We have a chance to supply a big appliance brand with its entry-level robot vacuum cleaner, the round cordless sort that cleans a flat while people are out. They'd take 100,000 a year and reopen the price every January, so I want a factory cost of 28 dollars or less from the start. It has to pass household appliance safety (IEC 60335-2-2).

It must get under sofas and between chair legs: 310 mm across and 85 mm high at most, and no more than 1.6 kg. It should clean a strip at least 240 mm wide in one pass, at 0.2 m/s or faster, with 800 Pa of suction. Give it room for 230 ml of dust, about 0.1 kg. Rated power is 17 W, and it should run for 100 minutes on a charge, both on hard floor. Rug edges of 5 mm mustn't stop it. It has to notice furniture at a push of 4 N or less and stop at stairs, and owners with dark floors need to adjust the stair sensing by hand. Hair gets everywhere, so they must be able to empty it and clear whatever turns on the floor without tools.

The battery should last three years at four charges a week, and the owner should be able to change it without tools. We keep the charger we already buy: 19 V, 0.6 A, with a 5.5 x 2.1 mm barrel plug. A full charge should take under 5 hours. The brand's wiping-cloth holder has to fit underneath. It has two pegs for slots of 4.3 x 8.6 mm, 101 mm apart, and it grips two patches of hook tape, 30 x 21 mm, centred 104.6 mm apart and 32 mm ahead of the slots.

The designer's answer:

**What the floor asks for**

With 0.1 kg of dust the robot may weigh 1.5 kg, or 14.7 N. Carpet drag at 0.15 of that is 2.2 N, or 0.034 N m at each of two 62 mm wheels. A 5 mm rug edge is harder, and it sizes the drive.

I put the centre of mass about 20 mm ahead of the axle (an estimate to be weighed). Dust moves it to 24 mm. The caster touches 103.5 mm ahead, so it carries 24/103.5 = 23%, or 3.4 N. Its 18 mm roller needs 3.4 × √(9² − 4²)/4 = 6.9 N to climb the edge, which is 0.107 N m per drive wheel.

**Picking up dirt on 17 W**

| Choice | Taken | Alternative | Why it loses |
|---|---|---|---|
| Pick-up | Suction mouth, two side brushes | Roller brush, 35 × 140 mm | Takes 135 cm³, half a bin, and a sixth motor; at 2.5 W more, run time falls to 90 min |
| Mouth | 50 × 9.6 mm | 130 mm wide | 2.6 times the area, so slower air at the same flow |
| Fan | 54 mm impeller, 14,000 rpm | 40 mm impeller | Needs 18,900 rpm for the same tip speed |
| Wheel gear | Three spur stages | Worm, about 35% efficient | 0.0025 × 61 × 0.35 = 0.053 N m, half of what the rug edge needs |

The brushes turn at x ±75.3 and reach 60 mm, so together they sweep 271 mm. They leave 31 mm in the middle, which the mouth covers.

**Front, middle and rear**

The bin fills the front, where it lifts straight out under a round lid. The fan stands between the wheels, its motor hanging in a round boss of the belly. The battery lies across the rear, with the main board above it. The weight must stay ahead of the axle, or the nose lifts.

**Wheels that follow an edge**

Each gearbox gives (50/12)(48/12)(44/12) = 61:1. From a 0.0025 N m motor that makes 0.11 N m at the wheel, after about a quarter is lost, and 5000/61 = 82 rpm, or 0.27 m/s. At the 0.35 N m peak the last mesh carries 0.35/0.0176 = 20 N, about 20/(4.1 × 0.8 × 0.3) = 20 MPa in the nylon pinion. The 4 mm steel axle sees 5.7 N × 17.5 mm / 6.3 mm³ = 16 MPa.

When the nozzle rides up on an edge, fixed wheels would lose their grip. So the gearbox swings on a pin 34.5 mm behind the axle, and the wheel can drop 6 mm. Its spring gives 2.35 × 60/34.5 = 4.1 N at the wheel. That is less than the wheel's 5.5 N share of the weight with an empty bin, so on the floor the arm rests on its upper stop and the ride height stays fixed.

**Brushes and fan**

Each brush has three stages, 32:1, which turn 0.0015 N m into 0.035 N m at 159 rpm. That is 0.58 N at the tips. The hub snaps onto a split square pin, and a felt washer keeps hair from the bearing.

The fan's tip speed is π × 0.054 × 14,000/60 = 40 m/s, and half of ρu² is about 940 Pa. Air rises through the bin's pipe, past a flap, through the filter and into the fan. It leaves through the battery cover's slots.

**Furniture and stairs**

The bumper slides 4 mm and rocks 1° on three posts. Two sprung paddles push it forward, and their flags leave light barriers when it is hit.

Three infrared sensors look down. The front one is 42 mm ahead of the caster's contact, but only 17 mm while the caster still points forward after reversing. The side ones look down about 50 mm ahead of the wheels. If stopping takes 0.1 s, the robot uses 27 mm, so it must set off slowly after reversing. A hand-set shutter under each sensor leaves its receiver open or covers more and more of it, for different floors.

**Pieces at 100,000 a year**

This volume pays for mould tools, and the price aim favours one resin and simple tools. Shells are 2 mm thick and inner mouldings 1.6 mm. Walls have 1° of draft, ribs 0.6°, and faces where steel shuts on steel lean 3°.

| Pieces | Material | Process |
|---|---|---|
| Chassis, shells, lid, bumper, bin, fan, gear cases, wheels, brush hubs | ABS | Injection moulding |
| Most gears, brush shafts, caster fork and roller, paddles | Acetal | Injection moulding |
| Second wheel gear, between acetal neighbours | PA6 | Injection moulding |
| Inlet flap; panel | PC | Injection moulding; die cutting |
| Tyres; bumper strip | Natural rubber; EPDM | Rubber moulding |
| Gaskets, pads, felts, filter cloth, hook patches | Foam, felt, fabric | Die cutting |
| Motor pinions | Brass | Turned, reamed, hobbed |
| Axles, pivot pins, caster stem | C10C steel, zinc plated | Cold heading |
| Springs | Stainless 304 | Coiled |
| Battery contacts | Phosphor bronze | Stamped |
| Boards | FR4 | Etched, reflowed |

**Bought parts and energy**

All five motors are brushed and of the 370 size, with one hole pattern and one size of screw. Brushless motors would last longer, but they need drivers that the price doesn't carry.

The pack is lithium iron phosphate, 12.8 V and 1.8 Ah, chosen because 624 charges in three years suit that chemistry. On hard floor the fan takes 8 W, the brushes 2.2, the wheels 2.4 and the logic 0.3: 12.9 W in all. The pack's 23 Wh then last 107 minutes.

**Leads**

The leads to the front and to the switch run low in two channels inboard of the wheel modules. Those of the light barriers, the front stair sensor and the panel go on round the bin through two forks. The wheel motors' leads have slack loops for the swing. Battery, switch and fan plugs differ in pitch or in number of pins.

**Assembly and service**

1. Screw in the finished fan unit, then the brush drives, paddles, sensors, caster, contacts and switch.
2. Lay the leads. Hook each wheel module in at the rear and screw it from below.
3. Fit the main board. Plug in the panel lead, lower the top shell with its bumper, and drive six screws from below.
4. Add the bumper plate, battery, bin, lid and brushes.

The owner lifts the lid and bin, pulls off the brushes and slides the battery cover back, all by hand. Two of the shell screws lie under that cover.

**Check against the brief**

| Target | Verdict |
|---|---|
| 310 mm across, 85 mm high | Width met, 275 mm; height 75 mm, but about 84 mm with the taller bin, to be checked once its volume is measured; bristles stand out 23 mm at the front corners |
| 1.6 kg | 1.4 kg so far; to be weighed with the taller bin and the larger pack |
| 240 mm strip | Met: 271 mm |
| 0.2 m/s | Met: 0.27 m/s at rated load |
| 800 Pa | To be tested; about 940 Pa expected before losses |
| 230 ml, 0.1 kg | Missed: 260 ml to the rim, but only about 170 ml lies below the flap; at 6.6 ml per mm of height, the flap and all above it must rise by 60/6.6 = 9 mm |
| 17 W, 100 min on hard floor | Power met, 12.9 W; run time to be tested: 107 min with a new battery, a margin that ageing will use up, so the pack needs more capacity, to be sized by cycling samples, and a bay made taller as the shell rises with the bin, at the cost of charging time and weight behind the axle; with every motor at rated load, about 21 W and 66 min |
| 5 mm rug edge | Clearance met, 5.5 mm under the caster fork; climbing to be tested, as it needs grip of 6.9/11.3 = 0.6 for the caster and √(31² − 26²)/26 = 0.65 for the drive wheels; if they slip, the tyres need a softer rubber |
| Bumper at 4 N | To be tested; the springs ask for 1 to 2 N |
| Stairs, adjustable by hand | Adjustment by hand met, as each shutter slides 9.7 mm, enough to bare its receiver or cover it whole; its effect on dark floors and stopping to be tested |
| Emptying and clearing hair without tools | Met for the bin and the brushes; missed for the caster and the wheels, which don't come off by hand. The caster must snap into the chassis and its roller into the fork; the wheels need hubs released by hand and openings to draw them out, which may move the shell screws beside them. The model that follows still lacks these, the taller bin and the larger pack, and no mould may be ordered before all of them are in it |
| Battery changed without tools | Met: two latches hold the cover, and no screw or plug holds the pack |
| Battery for three years | To be tested |
| Charger; under 5 h | Plug met; 1.8/0.5 = 3.6 h plus the taper, and longer with the larger pack, to be tested; past 5 h, the 0.5 A must rise |
| Cloth holder | Slots and patches met: 4.3 × 8.6 mm, 101 mm apart; 30 × 21 mm, 104.6 mm apart and 32 mm ahead |
| IEC 60335-2-2 | To be tested; the ABS that holds the battery contacts needs a grade that passes the glow-wire test |
| 28 dollars | Not costed, and a priced parts list is due before moulds are ordered; served by one motor size, no roller drive, mostly ABS, and one wheel plate for both sides |

I accept the first of these weak spots; the others stay open:
- The small caster is not made for higher sills.
- No sensor looks down behind, so reversing must stay short, and the controller must keep it to floor just crossed.
- The fan runs in its motor's plain bushes, which must last about 1,000 hours; if a life test shows less, it needs a longer-lived motor.
- The brushes have no slip clutch; the controller has to catch a jam by the motor's current.
- The pack's 23 Wh in 96 × 38 × 28 mm is dense for its chemistry and needs proving on samples; if they fall short, the bay must grow even more.

design.py (build123d, millimetres) builds the pieces and their assembly, and ends with product, the parts list, where each made piece names the folder of its shop programs. Part 1 of 3:

FILE: design.py
"""Its front is toward -y, and its left side toward +x."""

import math
from functools import cache

from build123d import *


SIDES = (1, -1)  # left, right

# Mouldings and fits
WALL, THIN = 2, 1.6  # shells; inner mouldings
DRAFT, RIB_DRAFT, SHUT_DRAFT = 1, 0.6, 3
WALL_R, THIN_R, ROOT_R = WALL / 2, THIN / 2, 0.5  # inside corners of shells; of inner mouldings; at the roots of ribs and bosses
GAP, PLAY, LIGHT_PRESS = 0.3, 0.2, 0.03  # round covers; in plain bearings; of captive pins in ABS
PRESS, KNURL = 0.06, 0.1  # of a knurled shaft's plain diameter in plastic; what the knurl's crests add to a diameter
BIG_PILOT, BIG_CLEAR, BIG_BOSS = 2.3, 3.3, 6  # for ST2.9 screws
SMALL_PILOT, SMALL_CLEAR, SMALL_BOSS = 1.7, 2.6, 4.6  # for ST2.2 screws

# Body: profiles are (radius, height) or (radius, height, corner radius)
BODY_R, FRONT_R = 137, 121
BELLY, SEAM = 16, 42  # heights of the underside and of the chassis's rim
FLOOR = BELLY + WALL
REAR_BELLY = [(0, BELLY), (127, BELLY), (135, 23), (136.7, 27), (BODY_R, SEAM)]
FRONT_BELLY = [(0, BELLY), (116.5, BELLY), (120.6, 21), (FRONT_R, SEAM)]
NOTCH = [(150, -12.2), (115.6, -20.5, 6), (104, -50)]  # where the body steps in behind the bumper
SHELF, RING_TOP, DECK = 68.5, 74.2, 70  # under the bumper; round the lid; under the lid
RING_R, LID_R = 105, 84
SHOULDER = [(131.3, 68.5, 6), (124, 73.5, 10)]
REAR_DOME = [(BODY_R, SEAM), (136.95, 45), *SHOULDER, (100, 73.5)]
FRONT_DOME = [(FRONT_R, SEAM), (120.4, SHELF), (RING_R + 0.5, SHELF, WALL_R), (RING_R, RING_TOP), (LID_R + 0.6, RING_TOP), (LID_R + GAP, DECK, WALL_R), (0, DECK)]
SHELL_SCREWS = [(s * x, y) for x, y in ((60.4, -92.2), (120.8, 37.4), (22, 124.3)) for s in SIDES]  # the last pair lies under the battery cover
WELL_D, TOWER_TOP = 7, 54
LIP_R, LIP_ARC = 134.8, 160  # the top shell's locating lip
WELL_GAP, WELL_LOW = 2.3, 35  # the bin's well in the top shell

# Underside
FAN = (0, 35)
FAN_BOSS = [(0, 10), (37, 10, 2.5), (42.2, 19)]
LABEL = (-33.5, 33.5, 18, 49)
OVAL, OVAL_SIZE, OVAL_TOP = (35, -95.5), (18.3, 22.8), 22
RAMP = [(35.2, -79.7, 3), (48.6, -47, 10), (58, -40)]
RAMP_FRONT, RAMP_BACK = 15.2, 13.4
RAMP_SLOT = (32.6, 40, -57.4, -54.6)
SURROUND, SURROUND_Z = (-66, 66, -43.4, -17.2, 12), 12.5
NOZZLE_Y, SCOOP, INLET = -30.5, (127, 17.5, 5.5), (-41.7, 41.7, -38, -23)
SKID_X, SKID_W, SKID_Z, SKID_Y, SKID_SLOT = 50.5, 11.4, 11.5, (19.6, 30, 49, 56.5), (4.3, 8.6, 40.5)
PATCH, PATCH_T = (37.3, 67.3, -2, 19), 1.5
EAR_RECESS, SCREW_WELL = 0.5, 6.6  # round the screws of the wheel plates
VENTS, VENT_START, VENT_STEP, VENT_R, VENT_W = 8, 1.5, 1.75, (131, 133.6), 1.8
CORE_X, CORE_PITCH, CORE_W = (-134.8, -128), 7.5, 6.4  # three cored cells under the switch
SWITCH, SWITCH_HOLE, SWITCH_SILL, SWITCH_NICHE = (-130.5, 0, 36), (13.5, 8.7), 30, 18  # KCD11 cut-out
CHANNEL_X, CHANNEL_TOP, CHANNEL_POSTS = (52.8, 58.8), 31, (11, 63)  # the leads lie on the floor, inboard of each wheel module
FORK_RADIUS, FORK_ANGLE, FORK_SLOT, FORK_SLOT_Z = 86.5, -58, 2.1, (41, 50)  # forks that grip the front leads

# Cliff sensors: middle and heading of each pocket; sizes run along the pocket
CLIFFS = [(-1.7, -109.2, 0), (106.4, -24, 77.8), (-106.4, -24, 102.2)]
CLIFF_HALF, CLIFF_W, CLIFF_NOSE = 17, 9.4, 8.2
SHUTTER, SHUTTER_TOP = (-12.5, 3), 19.2
TICKS, TICK_START, TICK_PITCH = 4, -8.4, 2.55
CLIFF_EAR, CLIFF_EAR_Z, CLIFF_TOP = 21.5, 25, 29
PAD, PAD_AT, PAD_T, PAD_SQUEEZE = (5, 7), -4.4, 2, 0.6  # foam that holds the shutter's setting

# Caster
CASTER, CASTER_WELL_R, CASTER_ROOF, SOCKET_TOP = (0, -80), 22, 23, 31
FORK_R, FORK_Z, FORK_TOP, CHEEK = 17.5, 14.5, 21.5, (4.7, 8.2)
FORK_RIBS = [(-4.5, 13.9), (-1.5, 13)]  # between the cheeks: place and height
TRAIL, ROLLER_D, ROLLER_W, ROLLER_HUB_D = 12.5, 18, 8.4, 12
STEM_D, STEM_L, STEM_HEAD, STEM_GRIP = 4, 14.5, (7, 1.5), 6
PIN_D, PIN_L, PIN_KNURL = 2, 16, 3  # ISO 2338 for the gears; the roller's pin is knurled at one end

# Wheels; places in the gearbox are (y, z), and heights run outward from its seam
WHEEL_D, WHEEL_W, WHEEL_X, WHEEL_DOME, RIM_D, RIBS, GROOVE = 62, 15.5, 94.5, 3, 54, 30, (2, 1.5)
WHEEL_GRIP, TYRE_STRETCH, BEAD, BEAD_Z = 9, 0.6, 0.8, 2.5  # of the hub on the axle; of the tyre's radius on the rim; the ring that keeps it there
WHEEL_SLOT = (92, 111, 114.5, 1.5, 69)  # inner edge, outer edge at the ends and in the middle, front, rear
WHEEL_HOUSING = (0.6, 1.7)  # from the slot's edge to both faces of the wall round each tyre
MODULE_X, AXLE = 76.5, (36, WHEEL_D / 2)
PLATE_HALF, PLATE_Y, PLATE_SCREW_Y, EAR_D, EAR_TOP = 15.7, (4.8, 92), 1.3, 12, 20.6
PLATE_LAP, PLATE_REACH, PLATE_SEAT, SIDE_TONGUE_Y = 1.4, 2.4, FLOOR + 0.05, (75, 81)  # the plate's tongues: on it, past its edge, their underside; where those at its sides lie
PLATE_TOP, HOLD_RIB, HOLD_RIB_Y = SEAM - WALL, (2.6, 1.1), 63  # of the plate's walls; the top shell's rib over the outer one
PLATE_PAD, CRADLE_R, CRADLE_RIBS = (9, 7.5, 90.5, 1.5), 18.3, (9.2, 14.1)
NOSE_WINDOW = (14.6, 55.3)  # long enough for the gearbox's nose to drop through
CASE_HALF, NOSE_R = 8, 20.7
PIVOT, PIVOT_D, PIVOT_SPAN, PIVOT_HEAD, DROP = (70.5, 22), 2.85, 24, (4.2, 1), 10  # the wheel drops 6 mm from its riding height
CLIP_GROOVE, CLIP_D, CLIP_T = 2.3, 6, 0.6  # DIN 6799
RIDE_STOP = (12.5, 66.5)  # where the top shell rides on the gearbox's arm
AXLE_D, AXLE_L, AXLE_CHAMFER, AXLE_START, BUSH, BUSH_BOSS = 4, 44, 0.4, -11, (7, 5), (10.4, 13.2)
SPIGOT_D, SPIGOT_L = 3.6, 10  # the axle's knurled wheel end, which passes through the outer bush
SHIFT, BACKLASH = 0.3, 0.06  # pinions are shifted out and wheels in; each tooth is thinned
PINION, PINION_W, PINION_BORE, WHEEL_PINION_Z = (0.5, 12), 4.5, 1.98, -6.1  # module and teeth; the bore is 0.02 under the motor's plain shaft
WHEEL_STAGES = [(*PINION, 50), (0.6, 12, 48), (0.8, 12, 44)]  # module, pinion, wheel: 61 to 1
STAGE_ANGLES = (136, 25, 14)  # from each wheel toward its pinion
FIRST_GEAR, SECOND_GEAR, AXLE_GEAR = (-5.9, 3, 7.1), (-2.3, 3.1, 8.5), (1.4, 4.1, 11.6)  # underside, face width, whole length
CASE_SCREWS, CASE_PEGS = [(19.3, 47.3), (44.3, 52.9), (80.6, 27.2)], [(18, 56.5), (85.3, 29.8)]
SPRING_Y, SPRING_ENDS, SPRING, HOOK_HOLE, HOOK_BAR = 10.5, (23, 61.5), (6, 0.5), 2.4, 1.2  # the lugs' faces; outside, wire

# Motors of the 370 size: two M3 holes 17 apart
CAN_D, CAN_L, MOTOR_BOSS, MOTOR_HOLES, MOTOR_SCREW_D = 24.4, 30.8, 6.4, 17, 3
SHAFT_D, SHAFT_L, FAN_KNURL = 2, 10.5, 5
TERMINAL_R, TERMINAL_L, ENCODER_D, ENCODER_Z, MAGNET_Z, WHEEL_MOTOR_TURN = 9, 3, 22, -31.3, -33, STAGE_ANGLES[0] - 90

# Side brushes
BRUSH, BRUSH_BOSS = (75.3, -68), [(0, 13.5), (24.5, 13.5, 2), (25, SEAM)]
BRUSH_R, TUFTS, TUFT_START, TUFT_ROOT, TUFT_SPREAD = 60, 6, 25, 3, 9
HUB_D, CAP_D, BUTTON_D, HUB_Z = 24.6, 19.2, 10, (6, 8.2, 10.6)
BRUSH_STAGES = [(*PINION, 36), (0.5, 11, 36), (0.5, 11, 36)]  # 32 to 1
BRUSH_TURNS = (30, 150)  # from each brush toward its motor
BRUSH_GEAR, BRUSH_GEAR_Z, BRUSH_PINION_Z, BRUSH_PIN_Z = (2.5, 6.5), (26.7, 22.8), 23.2, 14.5  # face width and length; upper faces
OUTPUT_GEAR, JOURNALS, SQUARE = (16.2, 19.2), (4.4, 3.6), 3.6
PRONG_SLOT, PRONG_BUMP, PRONG_Z = 1.5, 2.17, (7.5, 8.1, 8.5, 9)  # tip, both ends of the crest, and foot of the ramp
BRUSH_COVER_Z, BRUSH_EARS, FELT = 30.1, 29, (12, 1)

# Bumper
BUMPER_LOW, BUMPER_INNER_R, BUMPER_TRAVEL, BUMPER_ROCK = 20, 110.6, 4, 1
BUMPER = [(136.5, BUMPER_LOW), (136.2, 44), *SHOULDER, (BUMPER_INNER_R, 73.5)]
BUMPER_END, BUMPER_PLATE_END = [(145, -24), (100, -35)], [(145, -27.5), (100, -38.5)]
END_BEAD = 1.5  # its width at the lower edge
BUMPER_SCREW_R, BUMPER_SCREW_ANGLES, BUMPER_WELL_D = 130, (-90, -22, -158), 6
BUMPER_PLATE, SCALLOP_R = [(124, 17), (126.5, 17), (134.3, 20.5)], 29.3
STRIP_Z, STRIP_R, STRIP_ARC, STRIP_RIBS = (24, 25.5, 32), (137.3, 138), 154, 70
POST_R, POST_ANGLES, POST_D, POST_SLOTS = 113.2, (-90, -46, -134), 4.4, (4.9, 6.6, 6.6)  # guide posts and their slots' widths
POST_LOW, FLANGE_D = SHELF - WALL - 0.5, 9  # the posts' ends, and the flange screws on them
RUNNER, RUNNER_TOP, GUIDE_Y = (111.5, 112.8, -63, -56), 21.5, -57.5  # low guides: the bumper plate's runners slide under ribs of the chassis
PADDLE, PADDLE_Z, PADDLE_HUB, PADDLE_ELBOW, PADDLE_TIP_ANGLE, PADDLE_SWING = (28, -104), 37.5, (8.4, 6), 16, -64.7, 11.5
PADDLE_REST, BUMPER_LEAD = (40.7, 0.35), (0.9, 2.5)  # place and gap of the stops that hold the paddles until the bumper's ramps take them
FLAG_R, FLAG_ANGLE, BARRIER_EAR, BARRIER_EAR_Z = 18, 140, 9.5, 30.5
RETURN_ARM, RETURN_Y, RETURN_L, RETURN = 13, 2.5, 13, (5, 0.35)  # the paddles' springs

# Battery bay
COVER_EDGE = [(55, 74.7, 3), (55, 94, 4), (60.5, 101, 4), (60.5, 150)]
BAY_STEP, BAY_ROOF, BAY = 27, 47.5, (-48.7, 52.2, 79.3, 118.7, 2)
BATTERY, BATTERY_Y, BATTERY_Z, BATTERY_BELLY, BATTERY_LABEL = (96, 38, 28), 99, 19.2, 66, (52, 22, 0.2)
SLOTS, SLOT_PITCH, SLOT_W, OUTER_SLOT_X, SLOT_START, SLOT_ENDS = 6, 7.6, 2.8, 39.8, 82.3, (125.5, 128.3, 133)
COVER_RIBS, COVER_OVAL, COVER_OVAL_H, GRIP_Y = (88.5, 91.5, 102.5), (28.5, 85.4, 113, 10.7), 0.8, (76.6, 78.9, 81.2)
LATCH_X, LATCH_W, LATCH_TIP, BARB, COVER_STOP_X = 39, 10, 63, 0.6, 8
TONGUES, TONGUE_TOP = [(50, 57.5, 88, 93), (57.5, 63, 102, 110)], FLOOR + 2.4  # ahead of the battery's middle and behind it
KEY_X, KEY = 25, (2, 1.7)  # a rib of the bay in a groove of the battery lets it in one way only
CONTACT_PITCH, CONTACT_W, CONTACT_T, CONTACT_BEND_R = 12, 8, 0.25, 0.5
CONTACT_LEGS, CONTACT_BENDS = (18.3, 0.35, 10, 2.5), (90, 79, 45)  # the leaf's straights and the bends between them
TAB_W, TAB_LEGS, TAB_BEND = 4, (1.72, 4), 97  # the solder tab, bent over on the bay's roof

# Boards, panel and lid
BOARD_T, MAIN_BOARD, MAIN_BOARD_Y, MAIN_BOARD_Z, MAIN_BOARD_CORNER = 1.6, (126, 38), 99.3, 54, 7
BOARD_SCREWS = [(s * 41.5, y) for s in SIDES for y in (-15, 15)]
PANEL_R, PANEL_W, PANEL_ARC, PANEL_T, PANEL_Z = 95, 16, 68, 1, 74
LAMP_R, LAMP_ANGLES, LAMP_D, JACK_ANGLE, JACK = 93, (-103.7, -76.3), 5, -115, (9, 11, 9.8)
PANEL_BOARD, PANEL_BOARD_Z, PANEL_SCREW_ANGLES = (85.5, 102, -125.5, -71), 63.4, (-122, -91)
LID_TOP, LID_UNDER, LID_DISC_R, LID_BEVEL_R, FINGER_NOTCH = 75, 72.7, 41, 78.5, (86, 30)
LID_LEAD = 0.7  # the chamfer of the lid's skirt, which clears the radius of its seat
FINGER_FLOOR, FINGER_LEAN = (22.4, 65), 25  # the notch runs on under the lid's edge: its floor's width and height, and its wall's angle
LID_ARM, LID_BARB, LID_CATCH_Z, LID_RIB_R = (78.8, 80.2, 10), 0.8, 58, 58

# Dust bin
BIN_R, BIN_HALF, BIN_BACK, BIN_RIM = 76.2, 68, -7, 59.5  # 260 ml
MOUTH, MOUTH_Z, NOZZLE_PAD, PIPE_TOP = (50, 9.6, 3.3), 6, (79, 14, 4.5), 47
FLAP_AXIS, FLAP_RIB_X, FLAP_T, FLAP_D, FLAP_SWING, KEEPER_Z = (-21.3, 47.5), 14, 1, 2, 50, 50.5
BIN_CATCH_Y, BIN_CATCH_Z, BIN_BARB, BIN_TAB_W = -23, 44, 1.05, 12
GRID, GRID_RIB, CLOTH_T, GASKET_T, GASKET_W = 12, 1.6, 0.5, 2, 3
FRAME_TOP = BIN_RIM + THIN
NOZZLE_BLEND, MOUTH_BEVEL = (70, 10), 0.8  # the blend's length on the pad, and the height at which it ends
PORT_W, PORT_Z, SKIRT = 52, (63.7, DECK - THIN), (55.5, 58)  # the skirt's lead-in runs between these heights
GATE_RELIEF = (11, 0.6)  # its width, and its height over the bin's rim
GRIP_BAR_Y, GRIP_BAR, GRIP_WELL = -47, (5, LID_UNDER - 0.4), (30, 17, 5)  # the bar's width and top; the finger wells on both sides of it

# Fan
VOLUTE, VOLUTE_R = (0, 37.6), 31.5
EXHAUST, EXHAUST_END, EXHAUST_Z = (-29, -13, 61, 75), -47, BAY_STEP + WALL  # a chimney leads down into a box on the floor, which opens into the battery bay
FAN_FLOOR, FAN_RIM, FAN_FOOT = 47.8, 60.8, 30
FAN_LEGS, FAN_SCREWS = [(-41, 27), (41, 27), (19, 70.5)], [(s * x, y) for x, y in ((28.2, 57), (30, 17.5)) for s in SIDES]
IMPELLER_R, EYE_R, IMPELLER_Z, BLADES, BLADE_ANGLE, BLADE_T, DISC_T = 27, 12, (50.4, 57.6), 7, 21.5, 1.4, 1.2
WELD_RIDGE = (0.7, 0.35)  # the energy director on each blade
DUCT_MOUTH, DUCT_LOW, DUCT_BACK, DUCT_FLANGE, SEAL_LEAN = -1.9, 60, 2.3, (30, 11.4), 15  # the seal leans back, so that the bin lands on it
DUCT_GASKET_T, DUCT_SQUEEZE = 3, 0.8


def polar(radius, angle, centre=(0, 0)):
    return (centre[0] + radius * math.cos(math.radians(angle)), centre[1] + radius * math.sin(math.radians(angle)))


def heading(a, b):
    return math.degrees(math.atan2(b[1] - a[1], b[0] - a[0]))


def spacing(stage):
    return stage[0] * (stage[1] + stage[2]) / 2


def spot(place, x, y=0):
    return tuple((place * Pos(x, y)).position)[:2]


def dropped(at):
    """Where a place (y, z) in the gearbox lies when the wheel hangs on its lower stop."""
    return polar(math.dist(PIVOT, at), heading(PIVOT, at) + DROP, PIVOT)


def seal_edges(ahead=0):
    """The lower and the upper edge (y, z) of the duct's flange, or of the face that lies so far ahead of it."""
    low = polar(ahead, 180 - SEAL_LEAN, (DUCT_MOUTH, DUCT_LOW))
    return low, polar(DUCT_FLANGE[1], 90 - SEAL_LEAN, low)


def phases(centres, stages):
    """The turn of each shaft at which its teeth mesh with those before it, from the motor to the output."""
    turns = [0]
    for a, b, (_, pinion, wheel) in zip(centres, centres[1:], stages):
        turns.append(heading(b, a) + 180 / wheel - (turns[-1] - heading(a, b)) * pinion / wheel)
    return turns


# Places that follow from the sizes
SHAFT_2 = polar(spacing(WHEEL_STAGES[2]), STAGE_ANGLES[2], AXLE)
SHAFT_1 = polar(spacing(WHEEL_STAGES[1]), STAGE_ANGLES[1], SHAFT_2)
WHEEL_MOTOR = polar(spacing(WHEEL_STAGES[0]), STAGE_ANGLES[0], SHAFT_1)
WHEEL_SHAFTS = [WHEEL_MOTOR, SHAFT_1, SHAFT_2, AXLE]
ORBIT = spacing(BRUSH_STAGES[2])
FIRST_ANGLE = 2 * math.degrees(math.asin(spacing(BRUSH_STAGES[0]) / 2 / ORBIT))
BRUSH_SHAFTS = [(ORBIT, 0), polar(ORBIT, FIRST_ANGLE), polar(ORBIT, FIRST_ANGLE + 60), (0, 0)]
BRUSH_PLACES = [Pos(s * BRUSH[0], BRUSH[1]) * Rot(Z=turn) for s, turn in zip(SIDES, BRUSH_TURNS)]
BRUSHES = [spot(place, 0) for place in BRUSH_PLACES]
BRUSH_SCREWS = [spot(place, s * BRUSH_EARS) for place in BRUSH_PLACES for s in SIDES]
CLIFF_PLACES = [Pos(x, y) * Rot(Z=turn) for x, y, turn in CLIFFS]
CLIFF_SCREWS = [spot(place, CLIFF_EAR) for place in CLIFF_PLACES]
PADDLES = [(s * PADDLE[0], PADDLE[1]) for s in SIDES]
BARRIER_PLACES = [Pos(*at) * Rot(Z=90 + s * (FLAG_ANGLE - 90)) * Pos(FLAG_R, 0) for s, at in zip(SIDES, PADDLES)]
BARRIER_SCREWS = [spot(place, BARRIER_EAR) for place in BARRIER_PLACES]
BUMPER_SCREWS = [polar(BUMPER_SCREW_R, a) for a in BUMPER_SCREW_ANGLES]
POSTS = [polar(POST_R, a) for a in POST_ANGLES]
FORK_PLACES = [Rot(Z=a) * Pos(FORK_RADIUS, 0) for a in (FORK_ANGLE, -180 - FORK_ANGLE)]
PLATE_SCREWS = [(s * MODULE_X, PLATE_SCREW_Y) for s in SIDES]
MAIN_SCREWS = [(x, MAIN_BOARD_Y + y) for x, y in BOARD_SCREWS]
PANEL_SCREWS = [polar(PANEL_R, a) for a in PANEL_SCREW_ANGLES]
LAMPS = [polar(LAMP_R, a) for a in LAMP_ANGLES]
JACK_PLACE = Rot(Z=JACK_ANGLE) * Pos(PANEL_R, 0)
CONTACT_Y = [BATTERY_Y + k * CONTACT_PITCH for k in (-1, 0, 1)]
CONTACT_X = BAY[1] - (BAY_ROOF - BAY_STEP + 1) * math.tan(math.radians(DRAFT))  # where the bay's end wall meets its roof
CASE_FLOOR = CASE_HALF - THIN
HUB_ENDS = {1: sum(AXLE_GEAR[:2]), -1: AXLE_GEAR[2] - sum(AXLE_GEAR[:2])}  # how far the axle gear reaches outward and inward; the bushes stand against it
MOTOR_SCREWS = [(s * MOTOR_HOLES / 2, 0) for s in SIDES]


# Sketches

def disc(d, *centres):
    with BuildSketch() as sketch:
        with Locations(*(centres or [(0, 0)])):
            Circle(d / 2)
    return sketch.sketch


def rect(x0, x1, y0, y1, r=0):
    with BuildSketch() as sketch:
        with Locations(((x0 + x1) / 2, (y0 + y1) / 2)):
            Rectangle(abs(x1 - x0), abs(y1 - y0))
        if r:
            fillet(sketch.vertices(), r)
    return sketch.sketch


def centred(w, h, at=(0, 0), r=0):
    return rect(at[0] - w / 2, at[0] + w / 2, at[1] - h / 2, at[1] + h / 2, r)


def slot(a, b, w):
    with BuildSketch() as sketch:
        with Locations(((a[0] + b[0]) / 2, (a[1] + b[1]) / 2)):
            SlotCenterToCenter(math.dist(a, b), w, rotation=heading(a, b))
    return sketch.sketch


def outline(*points):
    """A polygon; a third number rounds that corner."""
    with BuildSketch() as sketch:
        Polygon(*[p[:2] for p in points], align=None)
        for x, y, r in (p for p in points if len(p) > 2):
            fillet(sketch.vertices().sort_by_distance((x, y, 0))[0], r)
    return sketch.sketch


def symmetric(*points):
    """A polygon from its +x half."""
    return outline(*points, *[(-p[0], *p[1:]) for p in reversed(points)])


def lens(length, width, end, y=NOZZLE_Y):
    """An oblong with bowed sides and ends of radius end."""
    a = length / 2 - end
    bow = (a * a + width * width / 4 - end * end) / (width - 2 * end)
    u, v = polar(end, heading((0, width / 2 - bow), (a, 0)), (a, 0))
    with BuildSketch() as sketch:
        with BuildLine():
            for s in SIDES:
                ThreePointArc((s * u, y + s * v), (0, y + s * width / 2), (-s * u, y + s * v))
                ThreePointArc((s * u, y - v), (s * length / 2, y), (s * u, y + v))
        make_face()
    return sketch.sketch


def arc_slot(radius, middle, arc, w):
    with BuildSketch() as sketch:
        SlotArc(Edge.make_circle(radius, start_angle=middle - arc / 2, end_angle=middle + arc / 2), w)
    return sketch.sketch


def grown(sketch, by):
    """The sketch with its edge moved out."""
    if not by:
        return sketch
    with BuildSketch() as larger:
        add(sketch)
        offset(amount=by, kind=Kind.INTERSECTION)
    return larger.sketch


def merged(sketches):
    with BuildSketch() as sketch:
        add(list(sketches))
    return sketch.sketch


def eased(sketch, radius=THIN_R):
    """The sketch with its hollow corners rounded."""
    with BuildSketch() as plan:
        add(sketch)
        filled = [sum(face.is_inside(polar(0.1, angle, (corner.X, corner.Y))) for face in plan.faces() for angle in range(5, 360, 30)) for corner in plan.vertices()]
        fillet([corner for corner, twelfths in zip(plan.vertices(), filled) if twelfths > 7], radius)
    return plan.sketch


def both(sketch):
    """The sketch on the left side and on the right."""
    with BuildSketch() as pair:
        add(sketch)
        mirror(about=Plane.YZ)
    return pair.sketch


def copies(sketch, places):
    return merged(place * sketch for place in places)


def around(sketch, count, start=0, step=None):
    return copies(sketch, [Rot(Z=start + k * (step or 360 / count)) for k in range(count)])


def teeth(module, count, shift):
    """A spur gear with 20 degree involute flanks and a tooth on +x."""
    pressure, pitch = math.radians(20), module * count / 2
    base, root, tip = pitch * math.cos(pressure), pitch + module * (shift - 1.25), pitch + module * (shift + 1)
    thick = module * (math.pi / 2 + 2 * shift * math.tan(pressure)) - BACKLASH

    def half(r):
        angle = math.acos(min(base / r, 1))
        return math.degrees(thick / 2 / pitch + math.tan(pressure) - pressure - math.tan(angle) + angle)

    foot = base if base > root + 0.1 else root
    flank = (foot, (2 * foot + tip) / 3, tip)
    edges = []
    for k in range(count):
        at, step = k * 360 / count, 360 / count
        for s in SIDES:
            edges.append(Edge.make_three_point_arc(*[polar(r, at + s * half(r)) for r in flank]))
            if foot > root:
                edges.append(Edge.make_line(polar(root, at + s * half(foot)), polar(foot, at + s * half(foot))))
        edges.append(Edge.make_line(polar(tip, at - half(tip)), polar(tip, at + half(tip))))
        edges.append(Edge.make_line(polar(root, at + half(foot)), polar(root, at + step - half(foot))))
    with BuildSketch() as sketch:
        make_face(edges)
    return sketch.sketch


def inset(profile, t):
    """The profile moved to its left, into the wall, by t. Upright ends keep their height, and hollow corners have a radius of t / 2 or more."""
    def normal(a, b):
        return Vector(a[1] - b[1], b[0] - a[0]).normalized()

    normals = [normal(a, b) for a, b in zip(profile, profile[1:])]
    points = []
    for p, m, n in zip(profile, [normals[0], *normals], [*normals, normals[-1]]):
        move = Vector(t / m.X, 0) if m is n and abs(m.X) > 0.7 else (m + n) * (t / (1 + m.dot(n)))
        turn, outside = m.cross(n).Z, sum(p[2:])
        radius = max(outside - t, t / 2 if turn > 0.6 else 0) if turn > 0 else outside and outside + t
        points.append((p[0] + move.X, p[1] + move.Y, radius)[:3 if radius else 2])
    return points


def radius_at(profile, z):
    (r0, z0, *_), (r1, z1, *_) = profile[:2]
    return r0 + (r1 - r0) * (z - z0) / (z1 - z0)


# Features

def prism(sketch, z0, z1, taper=DRAFT):
    """The sketch extruded from height z0 to z1; it narrows by the taper as it goes."""
    neutral, solids = Plane((0, 0, z0), z_dir=(0, 0, z1 - z0)), []
    for face in sketch.faces():
        solid = Solid.extrude(Pos(Z=z0) * face, (0, 0, z1 - z0))
        walls = [f for f in solid.faces() if abs(f.normal_at().Z) < 0.5]
        solids.append(solid.draft(walls, neutral, taper) if taper else solid)
    return solids


def pad(sketch, z0, z1, taper=DRAFT):
    add(prism(sketch, z0, z1, taper))


def cut(sketch, z0, z1, taper=0):
    add(prism(sketch, z0, z1, taper), mode=Mode.SUBTRACT)


def trim(sketch, z0, z1, taper=0):
    add(prism(sketch, z0, z1, taper), mode=Mode.INTERSECT)


def rounded(sketch, z0, z1, radius, taper=DRAFT):
    """A prism whose edges at z1 are rounded."""
    return [solid.fillet(radius, solid.faces().sort_by(Axis.Z)[-1 if z1 > z0 else 0].edges()) if radius else solid for solid in prism(sketch, z0, z1, taper)]


def footed(sketch, top, root, floor, radius=ROOT_R, taper=RIB_DRAFT):
    """A boss, rib or wall that has the sketch's size at its free end, and runs out in a radius where it meets the floor."""
    solids, level = [], floor + math.copysign(0.02, root - top)
    for face in sketch.faces():
        spread = abs(top - floor) * math.tan(math.radians(taper)) + radius + 0.05
        wall = prism(face, top, root, -taper)[0].fuse(*prism(grown(face, spread), level, root, -RIB_DRAFT))
        solids.append(wall.fillet(radius, inside_corners(wall, level)))
    return solids


def boss(sketch, top, root, floor=None):
    """A boss or rib that has the sketch's size at its free end. With the height of a floor, its root is rounded there."""
    add(footed(sketch, top, root, floor) if floor else prism(sketch, top, root, -RIB_DRAFT))


def cove(sketch, floor, root, taper=DRAFT):
    """Rounds the root of a wall that has the sketch's outline where it stands on the floor."""
    add(footed(grown(sketch, -0.1), floor + WALL, root, floor, WALL_R, taper))


def inside_corners(part, *heights):
    """The edges at which two faces meet in a sharp hollow; if heights are given, those that lie level at one of them."""
    sides = {}
    for face in part.faces():
        for edge in face.edges():
            if edge.length > 0.01 and (not heights or any(all(abs((edge @ u).Z - z) < 0.01 for u in (0, 0.4, 1)) for z in heights)):
                sides.setdefault(edge, []).append((face.normal_at(edge @ 0.5), edge % 0.5))
    return ShapeList(edge for edge, pair in sides.items() if len(pair) == 2 and pair[0][0].cross(pair[1][0]).dot(pair[0][1]) < -0.7)


def pilots(d, places, mouth, end):
    """Cored holes for thread-forming screws."""
    cut(disc(d + 0.1, *places), mouth, end, RIB_DRAFT)


def spin(profile, at=(0, 0), mode=Mode.ADD, arc=360, middle=0):
    """Revolves a closed profile of (radius, height) about the upright through at."""
    section = Pos(*at) * Rot(Z=middle - arc / 2) * Rot(X=90) * outline(*profile)
    revolve(section, Axis((*at, 0), (0, 0, 1)), arc, mode=mode)


def along_x(sketch, x0, x1, mode=Mode.ADD):
    """Extrudes a side view (y, z)."""
    extrude(Plane.YZ.offset(x0) * sketch, x1 - x0, dir=(1, 0, 0), mode=mode)


def along_y(sketch, y0, y1, mode=Mode.ADD):
    """Extrudes a front view (x, z)."""
    extrude(Plane.XZ.offset(-y0) * sketch, y1 - y0, dir=(0, 1, 0), mode=mode)


# Chassis

def rear_plan(t):
    return grown(symmetric((150, 150), *NOTCH), -t)


def oval_plan(t):
    w, h = OVAL_SIZE
    return both(slot((OVAL[0], OVAL[1] - (h - w) / 2), (OVAL[0], OVAL[1] + (h - w) / 2), w + 2 * t))


def bay_plan(t):
    return grown(symmetric(*COVER_EDGE), t)


def plate_opening():
    return both(rect(MODULE_X - PLATE_HALF - GAP, MODULE_X + PLATE_HALF + GAP, PLATE_Y[0] - GAP, PLATE_Y[1] + GAP, 2))


def wheel_opening(t=0):
    inner, outer, bow, front, rear = WHEEL_SLOT
    with BuildSketch() as sketch:
        with BuildLine():
            Polyline((outer, front), (inner, front), (inner, rear), (outer, rear))
            ThreePointArc((outer, rear), (bow, (front + rear) / 2), (outer, front))
        make_face()
        fillet(sketch.vertices().group_by(Axis.X)[-1], 2)
    return both(grown(sketch.sketch, t))


def wheel_housing():
    """The wall round each tyre: its lower half stands on the chassis, and its upper half hangs from the top shell."""
    with BuildSketch() as room:
        add(wheel_opening(WHEEL_HOUSING[0]))
        fillet([corner for corner in room.vertices() if abs(corner.X) < WHEEL_SLOT[0]], WALL_R)
    return wheel_opening(WHEEL_HOUSING[1]) - room.sketch


def bay_windows():
    """Where the battery cover's latches lie on the floor; the exhaust enters the bay by the wide one."""
    front, rear = COVER_EDGE[0][1] - 4, COVER_EDGE[0][1] + 0.4
    return rect(LATCH_X - LATCH_W / 2 - 1, LATCH_X + LATCH_W / 2 + 1, front, rear) + rect(EXHAUST_END + 1, EXHAUST[1] - 1, front, rear)


def tongue_grooves(s):
    """The grooves in the bay's left (1) or right (-1) wall, in which the battery cover's tongues slide."""
    with BuildPart() as grooves:
        for _, x, y, _ in TONGUES:
            section = rect(s * (COVER_EDGE[0][0] - 1), s * (x + 0.5), FLOOR, TONGUE_TOP + 0.1)
            add([Plane.XZ.location * solid for solid in prism(section, 2 - y, -BODY_R - 35, -RIB_DRAFT)])
    return grooves.part


def paddle_tip():
    return polar(radius_at(BUMPER, PADDLE_Z) - WALL - 2.02, PADDLE_TIP_ANGLE)


def paddle_windows():
    return both(Rot(Z=PADDLE_TIP_ANGLE - 0.5) * centred(5, 16, (FRONT_R - 1, 0)))


def switch_niche():
    return rect(-BODY_R - 3, SWITCH[0], -SWITCH_NICHE / 2, SWITCH_NICHE / 2, THIN_R)


@cache
def tub(t):
    """The chassis's outer form, or what lies t inside it."""
    with BuildPart() as form:
        spin([*inset(REAR_BELLY, t), (0, SEAM)])
        trim(rear_plan(t), SEAM, BELLY - 1, DRAFT)
        if t == WALL:
            fillet([edge for edge in form.edges(Select.NEW) if (edge @ 0.5).Z < SEAM - 1], ROOT_R)
        spin([*inset(FRONT_BELLY, t), (0, SEAM)])
        spin([*inset(FAN_BOSS, t), (0, FAN_BOSS[-1][1])], FAN)
        if not t:
            fillet(inside_corners(form.part, BELLY), WALL_R)
        for at in BRUSHES:
            spin([*inset(BRUSH_BOSS, t), (0, SEAM)], at)
        # The belly stays flat round the wheel plates' rear corners
        pad(both(grown(rect(70, MODULE_X + PLATE_HALF + 3, 70, PLATE_Y[1] + 3, 7), -t)), BELLY + t, 24, -10)
        with BuildPart():  # ramp that leads to the nozzle
            pad(grown(symmetric(*RAMP), -t), FLOOR + 1, 10, DRAFT)
            along_x(outline((-85, RAMP_FRONT + t), (-38, RAMP_BACK + t), (-38, 20), (-85, 20)), -60, 60, Mode.INTERSECT)
        for s in SIDES:
            with BuildPart() as skid:  # skid with a slot for the mop holder
                y0, y1, y2, y3 = SKID_Y
                along_x(outline(*inset([(y0, BELLY), (y1, SKID_Z), (y2, SKID_Z), (y3, BELLY)], t), (y3, 19), (y0, 19)), s * SKID_X - 8, s * SKID_X + 8)
                sole = centred(SKID_W - 0.95 - 2 * t, 60, (s * SKID_X, y1 + 8))
                add(prism(sole, 10, 20, -5) if t else footed(sole, 10, 20, BELLY, ROOT_R, 5), mode=Mode.INTERSECT)
                if t == WALL:
                    fillet([edge for edge in skid.edges() if abs((edge % 0.5).Y) > 0.8 and (edge @ 0.5).Z < BELLY], ROOT_R)
    return form.part


@cache
def pockets(t):
    """The wells and bays that enter the chassis from below, or their outsides at a wall of t."""
    with BuildPart() as wells:
        spin([(0, 10), (CASTER_WELL_R + t + 0.2, 10), (CASTER_WELL_R + t - 0.3, CASTER_ROOF + t, 1 + t), (0, CASTER_ROOF + t)], CASTER)
        add(rounded(oval_plan(t), BELLY - 0.5, OVAL_TOP + t, WALL_R + t / 2, 3))
        pad(both(slot(PLATE_SCREWS[0], (MODULE_X, PLATE_Y[0] + 1), SCREW_WELL + 2 * t)), BELLY - 0.5, EAR_TOP - WALL + t, DRAFT)
        add(rounded(bay_plan(t), BELLY - 3, BAY_STEP + t, ROOT_R))
        add(rounded(grown(rect(*BAY), t), BAY_STEP - 1, BAY_ROOF + t, THIN_R + t))
        with BuildPart():  # the roof's edge stays square where the contacts lie in it
            pad(grown(rect(*BAY), t), BAY_STEP - 1, BAY_ROOF + t, DRAFT)
            trim(rect(BAY[1] - 3 - t, BODY_R, CONTACT_Y[0] - CONTACT_W / 2 - GAP - t / 2, CONTACT_Y[-1] + CONTACT_W / 2 + GAP + t / 2), BAY_STEP, BAY_ROOF + t, DRAFT)
        pad(disc(WELL_D + 1.6 * t, *SHELL_SCREWS), BELLY - 0.5, TOWER_TOP - WALL + t, RIB_DRAFT)
    return wells.part


def chassis_fittings():
    """All that stands on the chassis's floor"""
    with BuildPart() as inner:
        add(pockets(WALL))
        # Radii round the wells and the battery bay, and between the bay's step and the rear wall
        step, wall = BAY_STEP + WALL, radius_at(REAR_BELLY[-2:], BAY_STEP + WALL) - WALL + 0.05
        cove(disc(2 * (CASTER_WELL_R + WALL - 0.1), CASTER), FLOOR, BELLY - 1)
        cove(oval_plan(WALL - 0.1), FLOOR, BELLY, 3)
        cove(disc(WELL_D + 1.6 * WALL, *SHELL_SCREWS[:2]), FLOOR, BELLY)
        cove(disc(WELL_D + 1.6 * WALL - 0.3, *SHELL_SCREWS[4:]), step, BAY_STEP + 1)
        cove(bay_plan(WALL - 0.1), FLOOR, 11)
        cove(grown(rect(*BAY), WALL), step, BAY_STEP + 1)
        with BuildPart():
            spin([(wall - 2, step - 0.02), (wall, step - 0.02, WALL_R), (wall + 0.1, step + WALL), (BODY_R, step + WALL), (BODY_R, step - 1), (wall - 2, step - 1)], arc=60, middle=90)
            trim(bay_plan(WALL - 1), BAY_STEP, SEAM, DRAFT)
        boss(disc(STEM_D + 3.4, CASTER), SOCKET_TOP, CASTER_ROOF + 1, CASTER_ROOF + WALL)
        boss(disc(BIG_BOSS, *FAN_LEGS), FAN_FOOT, 11)
        boss(disc(SMALL_BOSS + 0.4, *MAIN_SCREWS), MAIN_BOARD_Z, BAY_ROOF + 1, BAY_ROOF + WALL)
        boss(disc(SMALL_BOSS, *CLIFF_SCREWS) + both(slot(CLIFF_SCREWS[1], (CLIFF_SCREWS[1][0] - 0.7, WHEEL_SLOT[3] - 2.6), 3)), CLIFF_EAR_Z, BELLY)
        cove(disc(SMALL_BOSS + 0.15, *CLIFF_SCREWS), FLOOR, BELLY)
        boss(disc(SMALL_BOSS, *BARRIER_SCREWS), BARRIER_EAR_Z, CASTER_ROOF + 1, CASTER_ROOF + WALL)
        boss(copies(both(centred(1.2, 3, (0, 0))), [p * Pos(3.5, s * 3.75) * Rot(Z=90) for p in BARRIER_PLACES for s in SIDES]), CASTER_ROOF + 5, CASTER_ROOF + 1)
        # Brush gear chambers, with bosses for their covers
        boss(eased(disc(2 * BRUSH_BOSS[1][0] - 0.1, *BRUSHES) + disc(SMALL_BOSS, *BRUSH_SCREWS) + copies(centred(2 * BRUSH_EARS, 1.4), BRUSH_PLACES)), BRUSH_COVER_Z, BELLY, FLOOR)
        for at in BRUSHES:
            spin([*inset(BRUSH_BOSS, WALL), (0, SEAM)], at, Mode.SUBTRACT)
        for shaft, top in zip(BRUSH_SHAFTS[1:3], BRUSH_GEAR_Z):
            boss(copies(disc(4, shaft), BRUSH_PLACES), top - BRUSH_GEAR[1] - 0.1, BRUSH_PIN_Z, BRUSH_BOSS[0][1] + WALL)
        # Paddle posts on ribs, the paddles' rests, and seats for the return springs
        hub_low, spring_x, seat = PADDLE_Z - PADDLE_HUB[1] / 2, PADDLE[0] + RETURN_ARM, PADDLE[1] + RETURN_Y + RETURN_L
        boss(disc(POST_D - 0.1, *PADDLES), hub_low + PADDLE_HUB[1] + PLAY, BELLY)
        boss(both(eased(disc(POST_D + 0.3, PADDLE) + centred(8, 1.2, PADDLE) + centred(1.2, 8, PADDLE))), hub_low - 0.05, BELLY)
        front = (disc(2 * FRONT_R) - disc(2 * (FRONT_R - WALL))) & centred(6, 20, (PADDLE_REST[0], PADDLE[1] - 8))
        pad(both(eased(front + rect(PADDLE_REST[0] - 0.6, PADDLE_REST[0] + 0.6, -math.sqrt((FRONT_R - 1) ** 2 - PADDLE_REST[0] ** 2), PADDLE[1] - 2 - PADDLE_REST[1]), WALL_R)), PADDLE_Z + 1.5, BELLY, -DRAFT)
        cheek = RETURN[0] / 2 + GAP
        boss(both(rect(spring_x - cheek - 1.2, spring_x + cheek + 1.2, seat - 3, seat + 1.5) - rect(spring_x - cheek, spring_x + cheek, seat - 4, seat + 0.05, ROOT_R)), PADDLE_Z + 3.5, BELLY)
        boss(both(rect(spring_x - 0.6, spring_x + 0.6, seat - 3, seat + 1)), PADDLE_Z - RETURN[0] / 2 - 0.05, BELLY)
        # A fence round the bin's rear keeps the leads out of its way; they run in channels beside the wheel modules, and through forks
        boss((bin_plan(1.4) - bin_plan(0.2)) & rect(-BIN_R, BIN_R, -30, 0), CHANNEL_TOP - 2, BELLY, FLOOR)
        inside, outside = CHANNEL_X
        boss(both(rect(outside, outside + 1.3, CHANNEL_POSTS[0] - 3, CHANNEL_POSTS[1] + 3) + merged(rect(inside - 1.3, inside, y - 3, y + 3) for y in CHANNEL_POSTS)), CHANNEL_TOP, BELLY, FLOOR)
        boss(copies(centred(FORK_SLOT + 5, 1.3), FORK_PLACES), FORK_SLOT_Z[1], BELLY, FLOOR)
        cut(copies(centred(FORK_SLOT, 4), FORK_PLACES), FORK_SLOT_Z[0], FORK_SLOT_Z[1] + 1, -RIB_DRAFT)
        # Wheel housings, the exhaust's box, and backing for the grooves of the battery cover
        with BuildPart():
            boss(wheel_housing(), SEAM, BELLY, FLOOR)
            cut(rect(-WHEEL_SLOT[0] - 1, WHEEL_SLOT[0] + 1, WHEEL_SLOT[3] - WHEEL_HOUSING[0], BODY_R), SEAM, BELLY, RIB_DRAFT)
        tower = WELL_D + 1.6 * WALL - 0.65  # radii close the wedges between the towers and the walls that they touch
        boss(eased(disc(tower, *SHELL_SCREWS[2:4]) + (grown(wheel_housing(), -0.05) & both(centred(16, 16, SHELL_SCREWS[2]))), WALL_R), SEAM, BELLY)
        box = rect(EXHAUST_END, EXHAUST[1], EXHAUST[2], EXHAUST[3] + 2, 1.5)
        sides = (grown(box, 1.4) - box) & rect(-60, 0, 0, EXHAUST[3] - 1)
        boss(sides, EXHAUST_Z, 11, FAN_BOSS[0][1] + WALL)
        with BuildPart():  # radii where the box and the fan's legs stand beside the hollow of the round boss
            cove(sides + disc(BIG_BOSS + 0.2, *FAN_LEGS), FLOOR, BELLY)
            cut(disc(2 * (FAN_BOSS[-1][0] - WALL), FAN), SEAM, BELLY, DRAFT)
        boss(both(merged(rect(x - 3, x + 2.2, y0 - 3.6, y1 + 9) for _, x, y0, y1 in TONGUES)), TONGUE_TOP + WALL, BELLY)
        # Block and panel of the switch
        boss(rect(-BODY_R, CORE_X[1] + 1.5, -12.4, 12.4), SWITCH_SILL, BELLY)
        boss(rect(-BODY_R, SWITCH[0] + THIN, -SWITCH_NICHE / 2 - THIN, SWITCH_NICHE / 2 + THIN), SEAM, SWITCH_SILL - 1)
        add(tub(WALL / 2).fuse(*prism(disc(2 * BODY_R), SEAM, 60, 0)), mode=Mode.INTERSECT)
    return inner.part

def make_chassis():
    with BuildPart() as chassis:
        add(tub(0))
        add(tub(WALL), mode=Mode.SUBTRACT)
        rim = BODY_R - WALL  # its chamfer leads the top shell's lip in
        spin([(rim - 1, SEAM - 1.5), (rim + 1.5, SEAM + 1), (rim - 1, SEAM + 1)], mode=Mode.SUBTRACT, arc=LIP_ARC + 2, middle=90)
        add(chassis_fittings())
        # Surround of the nozzle, with a scoop that rises toward the inlet from both ends
        pad(rect(*SURROUND), BELLY + 0.3, SURROUND_Z, 15)
        with BuildPart():  # its root is rounded behind the ramp
            add(footed(grown(rect(*SURROUND), -0.7), BELLY - WALL, FLOOR - 1, BELLY, WALL_R, 15))
            trim(rect(-BODY_R, BODY_R, RAMP[-1][1] - 1, 0), SURROUND_Z, FLOOR, -DRAFT)
        with BuildPart(mode=Mode.SUBTRACT):
            pad(lens(*SCOOP, NOZZLE_Y - 0.5), SURROUND_Z - 1, BELLY + 1, 4)
            along_y(symmetric((70, 11), (70, 13.2), (INLET[1], BELLY + 0.4)), -45, -15, Mode.INTERSECT)
        add(pockets(0), mode=Mode.SUBTRACT)
        with BuildPart(mode=Mode.SUBTRACT):  # inlet, label field, slots and vents
            pad(rect(*INLET, 1), BELLY, FLOOR + 1, 0)
            pad(rect(*INLET, 1), FLOOR - THIN_R, FLOOR + 0.1, -45)  # lead-in for the nozzle and its radius
            add(rounded(rect(-52, 52, INLET[3] + 2.2, INLET[3] + 4.4, 1), FLOOR + 0.5, BELLY - 0.6, ROOT_R, 8))
            pad(both(slot(PLATE_SCREWS[0], (MODULE_X, PLATE_Y[0]), EAR_D) & rect(0, BODY_R, -10, PLATE_Y[0])), BELLY - 1, BELLY + EAR_RECESS, 0)
            pad(rect(*LABEL), 9, FAN_BOSS[0][1] + 0.2, 0)
            pad(both(rect(*RAMP_SLOT)), 12, FLOOR + 1, 0)
            w, h, y = SKID_SLOT
            pad(both(centred(w, h, (SKID_X, y))), 10, BELLY, 0)
            pad(both(centred(w + 2, h + 2, (SKID_X, y), 0.8)), 10, SKID_Z + 0.5, 0)
            pad(around(slot((VENT_R[0], 0), (VENT_R[1], 0), VENT_W), VENTS, VENT_START, VENT_STEP), BELLY, 26, 0)
        with BuildPart(mode=Mode.SUBTRACT):  # the switch's niche over three cored cells; windows for wheels and paddles
            add(rounded(merged(rect(*CORE_X, k * CORE_PITCH - CORE_W / 2, k * CORE_PITCH + CORE_W / 2, 0.8) for k in (-1, 0, 1)), BELLY, SWITCH_SILL - WALL, ROOT_R, RIB_DRAFT))
            pad(switch_niche(), SWITCH_SILL, SEAM + 1, -RIB_DRAFT)
            along_x(centred(*SWITCH_HOLE, SWITCH[1:]), SWITCH[0] - 1, SWITCH[0] + 3)
            pad(plate_opening() + wheel_opening(), BELLY - 1, 26, 0)
            pad(paddle_windows(), PADDLE_Z - 2, SEAM + 1, -SHUT_DRAFT)
        with BuildPart():  # ledges over the wheel plates' rear edges, and ribs over the bumper plate's runners
            pad(both(merged(centred(5, 4.4, (MODULE_X + s * 11, PLATE_Y[1] + 0.2)) for s in SIDES)), FLOOR + 0.25, FLOOR + WALL, 0)
            pad(both(merged(centred(5, 1.9, (MODULE_X + s * 11, PLATE_Y[1] + 1.45)) for s in SIDES)), FLOOR - 0.5, FLOOR + 1, 0)
            x = math.sqrt((FRONT_R - 1.3) ** 2 - GUIDE_Y ** 2)
            wall = (disc(2 * FRONT_R - 0.9) - disc(2 * FRONT_R - 3)) & centred(10, 6, (x, GUIDE_Y))
            pad(both(eased(wall + rect(x + 0.5, RUNNER[1] + 1.5, GUIDE_Y - 0.6, GUIDE_Y + 0.6), WALL_R)), RUNNER_TOP + GAP, SEAM, -DRAFT)
        with BuildPart():  # battery bay: ramped stops over the cover, a curtain behind the left latch's window, and the battery's key
            y = COVER_EDGE[0][1]
            with BuildPart():
                pad(both(rect(COVER_STOP_X - 0.8, COVER_STOP_X + 0.8, y - 1, y + 4.4)), BAY_STEP + 1, FLOOR + 0.05, RIB_DRAFT)
                along_x(outline((y + 2.2, FLOOR), (y + 5, FLOOR), (y + 5, FLOOR + 1.8)), -20, 20, Mode.SUBTRACT)
            pad(rect(LATCH_X - LATCH_W / 2 - 2.5, LATCH_X + LATCH_W / 2 + 2.5, y - 0.5, y + 2.3), BAY_STEP + 1, FLOOR + 3, RIB_DRAFT)
            rear = BATTERY_Y + BATTERY[1] / 2
            boss(rect(KEY_X - KEY[0] / 2 + 0.3, KEY_X + KEY[0] / 2 - 0.3, rear - KEY[1], BAY[3] + 0.5), BAY_STEP, BAY_ROOF + 1)
        with BuildPart(mode=Mode.SUBTRACT):  # battery bay: windows for the cover's latches, grooves for its tongues, hollows for its barbs, slots for the contacts' tabs
            pad(bay_windows(), FLOOR, BAY_STEP + 3, -SHUT_DRAFT)
            add([tongue_grooves(s) for s in SIDES])
            pad(both(centred(LATCH_W + 1, 4, (LATCH_X, LATCH_TIP + 1.5))), FLOOR - 0.8, FLOOR + 1, 0)
            pad(merged(rect(CONTACT_X - 1.2, CONTACT_X + 0.05, y - TAB_W / 2 - PLAY, y + TAB_W / 2 + PLAY) for y in CONTACT_Y), BAY_ROOF - 0.5, BAY_ROOF + 3, 0)
        with BuildPart(mode=Mode.SUBTRACT):  # cliff sensor pockets, each with its scale
            half = CLIFF_W / 2
            pad(copies(outline((-CLIFF_HALF, -half), (CLIFF_HALF, -half, 3), (CLIFF_HALF, half, 3), (-CLIFF_HALF, half)), CLIFF_PLACES), BELLY - 1, FLOOR + 1, 0)
            pad(copies(rect(-CLIFF_HALF - GAP, CLIFF_HALF + GAP, -half - 1.1, half + 1.1), CLIFF_PLACES), FLOOR, CLIFF_TOP, -RIB_DRAFT)
            ticks = merged(centred(0.7, 1.2, (TICK_START + k * TICK_PITCH, s * (half + 1.2))) for k in range(TICKS) for s in SIDES)
            pad(copies(ticks, CLIFF_PLACES), BELLY - 1, BELLY + 0.25, 0)
        with BuildPart(mode=Mode.SUBTRACT):  # bearings and screw holes
            pad(disc(STEM_D + PLAY, CASTER), CASTER_ROOF - 1, SOCKET_TOP + 1, 0)
            pad(disc(JOURNALS[0] + PLAY, *BRUSHES), 11, FLOOR, 0)
            pad(copies(disc(PIN_D - LIGHT_PRESS, *BRUSH_SHAFTS[1:3]), BRUSH_PLACES), BRUSH_PIN_Z, BRUSH_COVER_Z, 0)
            pad(disc(BIG_CLEAR, *SHELL_SCREWS), TOWER_TOP - WALL - 1, TOWER_TOP + 1, 0)
            pad(disc(BIG_CLEAR, *PLATE_SCREWS), FLOOR, EAR_TOP + 1, 0)
        pilots(BIG_PILOT, FAN_LEGS, FAN_FOOT, FLOOR - 0.5)
        pilots(SMALL_PILOT, MAIN_SCREWS, MAIN_BOARD_Z, BAY_ROOF + 1.1)
        pilots(SMALL_PILOT, CLIFF_SCREWS, CLIFF_EAR_Z, FLOOR)
        pilots(SMALL_PILOT, BRUSH_SCREWS, BRUSH_COVER_Z, FLOOR + 2)
        pilots(SMALL_PILOT, BARRIER_SCREWS, BARRIER_EAR_Z, CASTER_ROOF + WALL - 0.2)
        pilots(SMALL_PILOT, PADDLES, PADDLE_Z + PADDLE_HUB[1] / 2 + PLAY, PADDLE_Z - 7)
    return chassis.part


def cover_tongues():
    return both(merged([*[rect(*tongue) for tongue in TONGUES], rect(LATCH_X - LATCH_W / 2, LATCH_X + LATCH_W / 2, LATCH_TIP, COVER_EDGE[0][1] + 3)]))


def cover_slots():
    slots = []
    for x in [(k - (SLOTS - 1) / 2) * SLOT_PITCH for k in range(SLOTS)] + [s * OUTER_SLOT_X for s in SIDES]:
        end, low, high = (math.sqrt(r * r - x * x) for r in SLOT_ENDS)
        slots += [slot((x, SLOT_START + SLOT_W / 2), (x, end - SLOT_W / 2), SLOT_W), rect(x - SLOT_W / 2, x + SLOT_W / 2, low, high, 1)]
    return merged(slots)


def make_battery_cover():
    with BuildPart() as cover:
        spin([*REAR_BELLY, *inset(REAR_BELLY, WALL)[::-1]], arc=120, middle=90)
        pad(cover_tongues(), FLOOR - 0.5, FLOOR + 0.5, 0)
        trim(bay_plan(-0.45), BAY_STEP - 0.25, BELLY - 1, RIB_DRAFT)
        x, y0, y1, w = COVER_OVAL
        pad(both(slot((x, y0 + w / 2), (x, y1 - w / 2), w)), BELLY, BELLY - COVER_OVAL_H, 30)
        pad(both(merged(centred(12.5, 1.2, (LATCH_X, y)) for y in GRIP_Y)), BELLY, BELLY - 0.5, 15)
        cut(cover_slots(), BELLY - 1, BAY_STEP)
        # Ribs carry the battery; four tongues and two latches lie on the chassis's floor
        pad(merged(centred(2 * OUTER_SLOT_X + 8, 1.2, (0, y)) for y in COVER_RIBS), FLOOR, BATTERY_Z - BATTERY_LABEL[2], 0)
        pad(cover_tongues(), FLOOR + 0.1, FLOOR + 1.5, 0)
        pad(both(merged(rect(*tongue) for tongue in TONGUES)), FLOOR + 1.5, TONGUE_TOP, 0)
        for s in SIDES:
            barb = outline((LATCH_TIP, FLOOR + 0.2), (LATCH_TIP + 1.8, FLOOR - BARB), (LATCH_TIP + 2.8, FLOOR - BARB), (LATCH_TIP + 3.6, FLOOR + 0.2))
            along_x(barb, s * LATCH_X - LATCH_W / 2, s * LATCH_X + LATCH_W / 2)
    return cover.part


def strip_line(way, legs, bends):
    """The middle line of a strip in (x, z), from the origin; each bend turns it to the right."""
    radius, at, edges = CONTACT_BEND_R + CONTACT_T / 2, (0, 0), []
    for leg, bend in zip(legs, (*bends, 0)):
        edges.append(Edge.make_line(at, at := polar(leg, way, at)))
        if bend:
            centre = polar(radius, way - 90, at)
            edges.append(Edge.make_three_point_arc(at, polar(radius, way + 90 - bend / 2, centre), at := polar(radius, way + 90 - bend, centre)))
            way -= bend
    return Wire(edges)


def make_battery_contact(tab_legs=TAB_LEGS, tab_bends=(TAB_BEND,)):
    """A leaf that runs down the bay's wall and folds back to a crest; its shoulders lie under the roof, and its tab on it."""
    with BuildPart() as contact:
        for line, width in ((strip_line(-90, CONTACT_LEGS, CONTACT_BENDS), CONTACT_W), (strip_line(90, tab_legs, tab_bends), TAB_W)):
            with BuildSketch(Plane.XZ):
                with BuildLine():
                    add(line)
                trace(line_width=CONTACT_T)
            extrude(amount=width / 2, both=True)
    return contact.part


def make_hook_patch():
    with BuildPart() as patch:
        pad(centred(PATCH[1] - PATCH[0], PATCH[3] - PATCH[2], r=0.6), 0, PATCH_T, 0)
    return patch.part


def make_shutter():
    with BuildPart() as shutter:
        pad(rect(*SHUTTER, -CLIFF_W / 2 + PLAY, CLIFF_W / 2 - PLAY), FLOOR, BELLY, 0)
        pad(rect(*SHUTTER, -CLIFF_W / 2 - 0.8, CLIFF_W / 2 + 0.8), FLOOR, SHUTTER_TOP, 0)
        pad(merged(centred(1.2, 7, (TICK_START + 1.5 + k * TICK_PITCH, 0)) for k in range(3)), BELLY, BELLY - 0.6, 15)
    return shutter.part


def make_shutter_pad():
    with BuildPart() as foam:
        pad(centred(*PAD, r=0.6), 0, PAD_T, 0)
    return foam.part


# Top shell and lid

def bin_plan(out=0):
    """The bin's rim, or a line that runs out from it."""
    with BuildSketch() as plan:
        Circle(BIN_R + out)
        add(rect(-BIN_HALF - out, BIN_HALF + out, -100, BIN_BACK + out), mode=Mode.INTERSECT)
        fillet(plan.vertices(), 7 + out)
    return plan.sketch


def duct_window():
    return symmetric((DUCT_FLANGE[0] + 3, BIN_BACK - 3), (DUCT_FLANGE[0] + 3, DUCT_BACK + 1.5), (16.3, 54.2, 12))


def jack_hole():
    return JACK_PLACE * centred(JACK[0] + 0.4, JACK[1] + 0.4, r=0.5)


@cache
def dome(t):
    """The top shell's outer form, or what lies t inside it."""
    with BuildPart() as form:
        spin([*inset(REAR_DOME, t), (REAR_DOME[-1][0], SEAM)])
        trim(grown(symmetric((150, 150), NOTCH[0], polar(60, heading(*NOTCH[:2]), NOTCH[0])), -t), SEAM, LID_TOP, DRAFT)
        if t:
            ends = [face for face in form.faces().filter_by(GeomType.PLANE) if face.normal_at().Y < -0.9]
            fillet([edge for face in ends for edge in face.edges() if (edge @ 0.5).Z > SEAM + 1 and abs((edge @ 0.5).X) > RING_R], t / 2)
        spin([*inset(FRONT_DOME, t), (0, SEAM)])
        add(rounded(disc(2 * (BRUSH_BOSS[-1][0] - t), *BRUSHES), SEAM, SEAM + 5 - t, t / 2, 3))
        if not t:
            fillet(inside_corners(form.part, SEAM + 5, SHELF), WALL_R)
        r, z = FINGER_FLOOR[0] / 2 + 0.6 * t, FINGER_FLOOR[1] - t
        spin([(0, z), (r, z, WALL_R + t), (r + (LID_TOP - z) * math.tan(math.radians(FINGER_LEAN)), LID_TOP), (0, LID_TOP)], (0, FINGER_NOTCH[0]), Mode.SUBTRACT)
        if t == WALL:
            fillet([edge for edge in form.edges(Select.NEW) if (edge @ 0.5).Z > DECK - WALL - 0.1], ROOT_R)
    return form.part
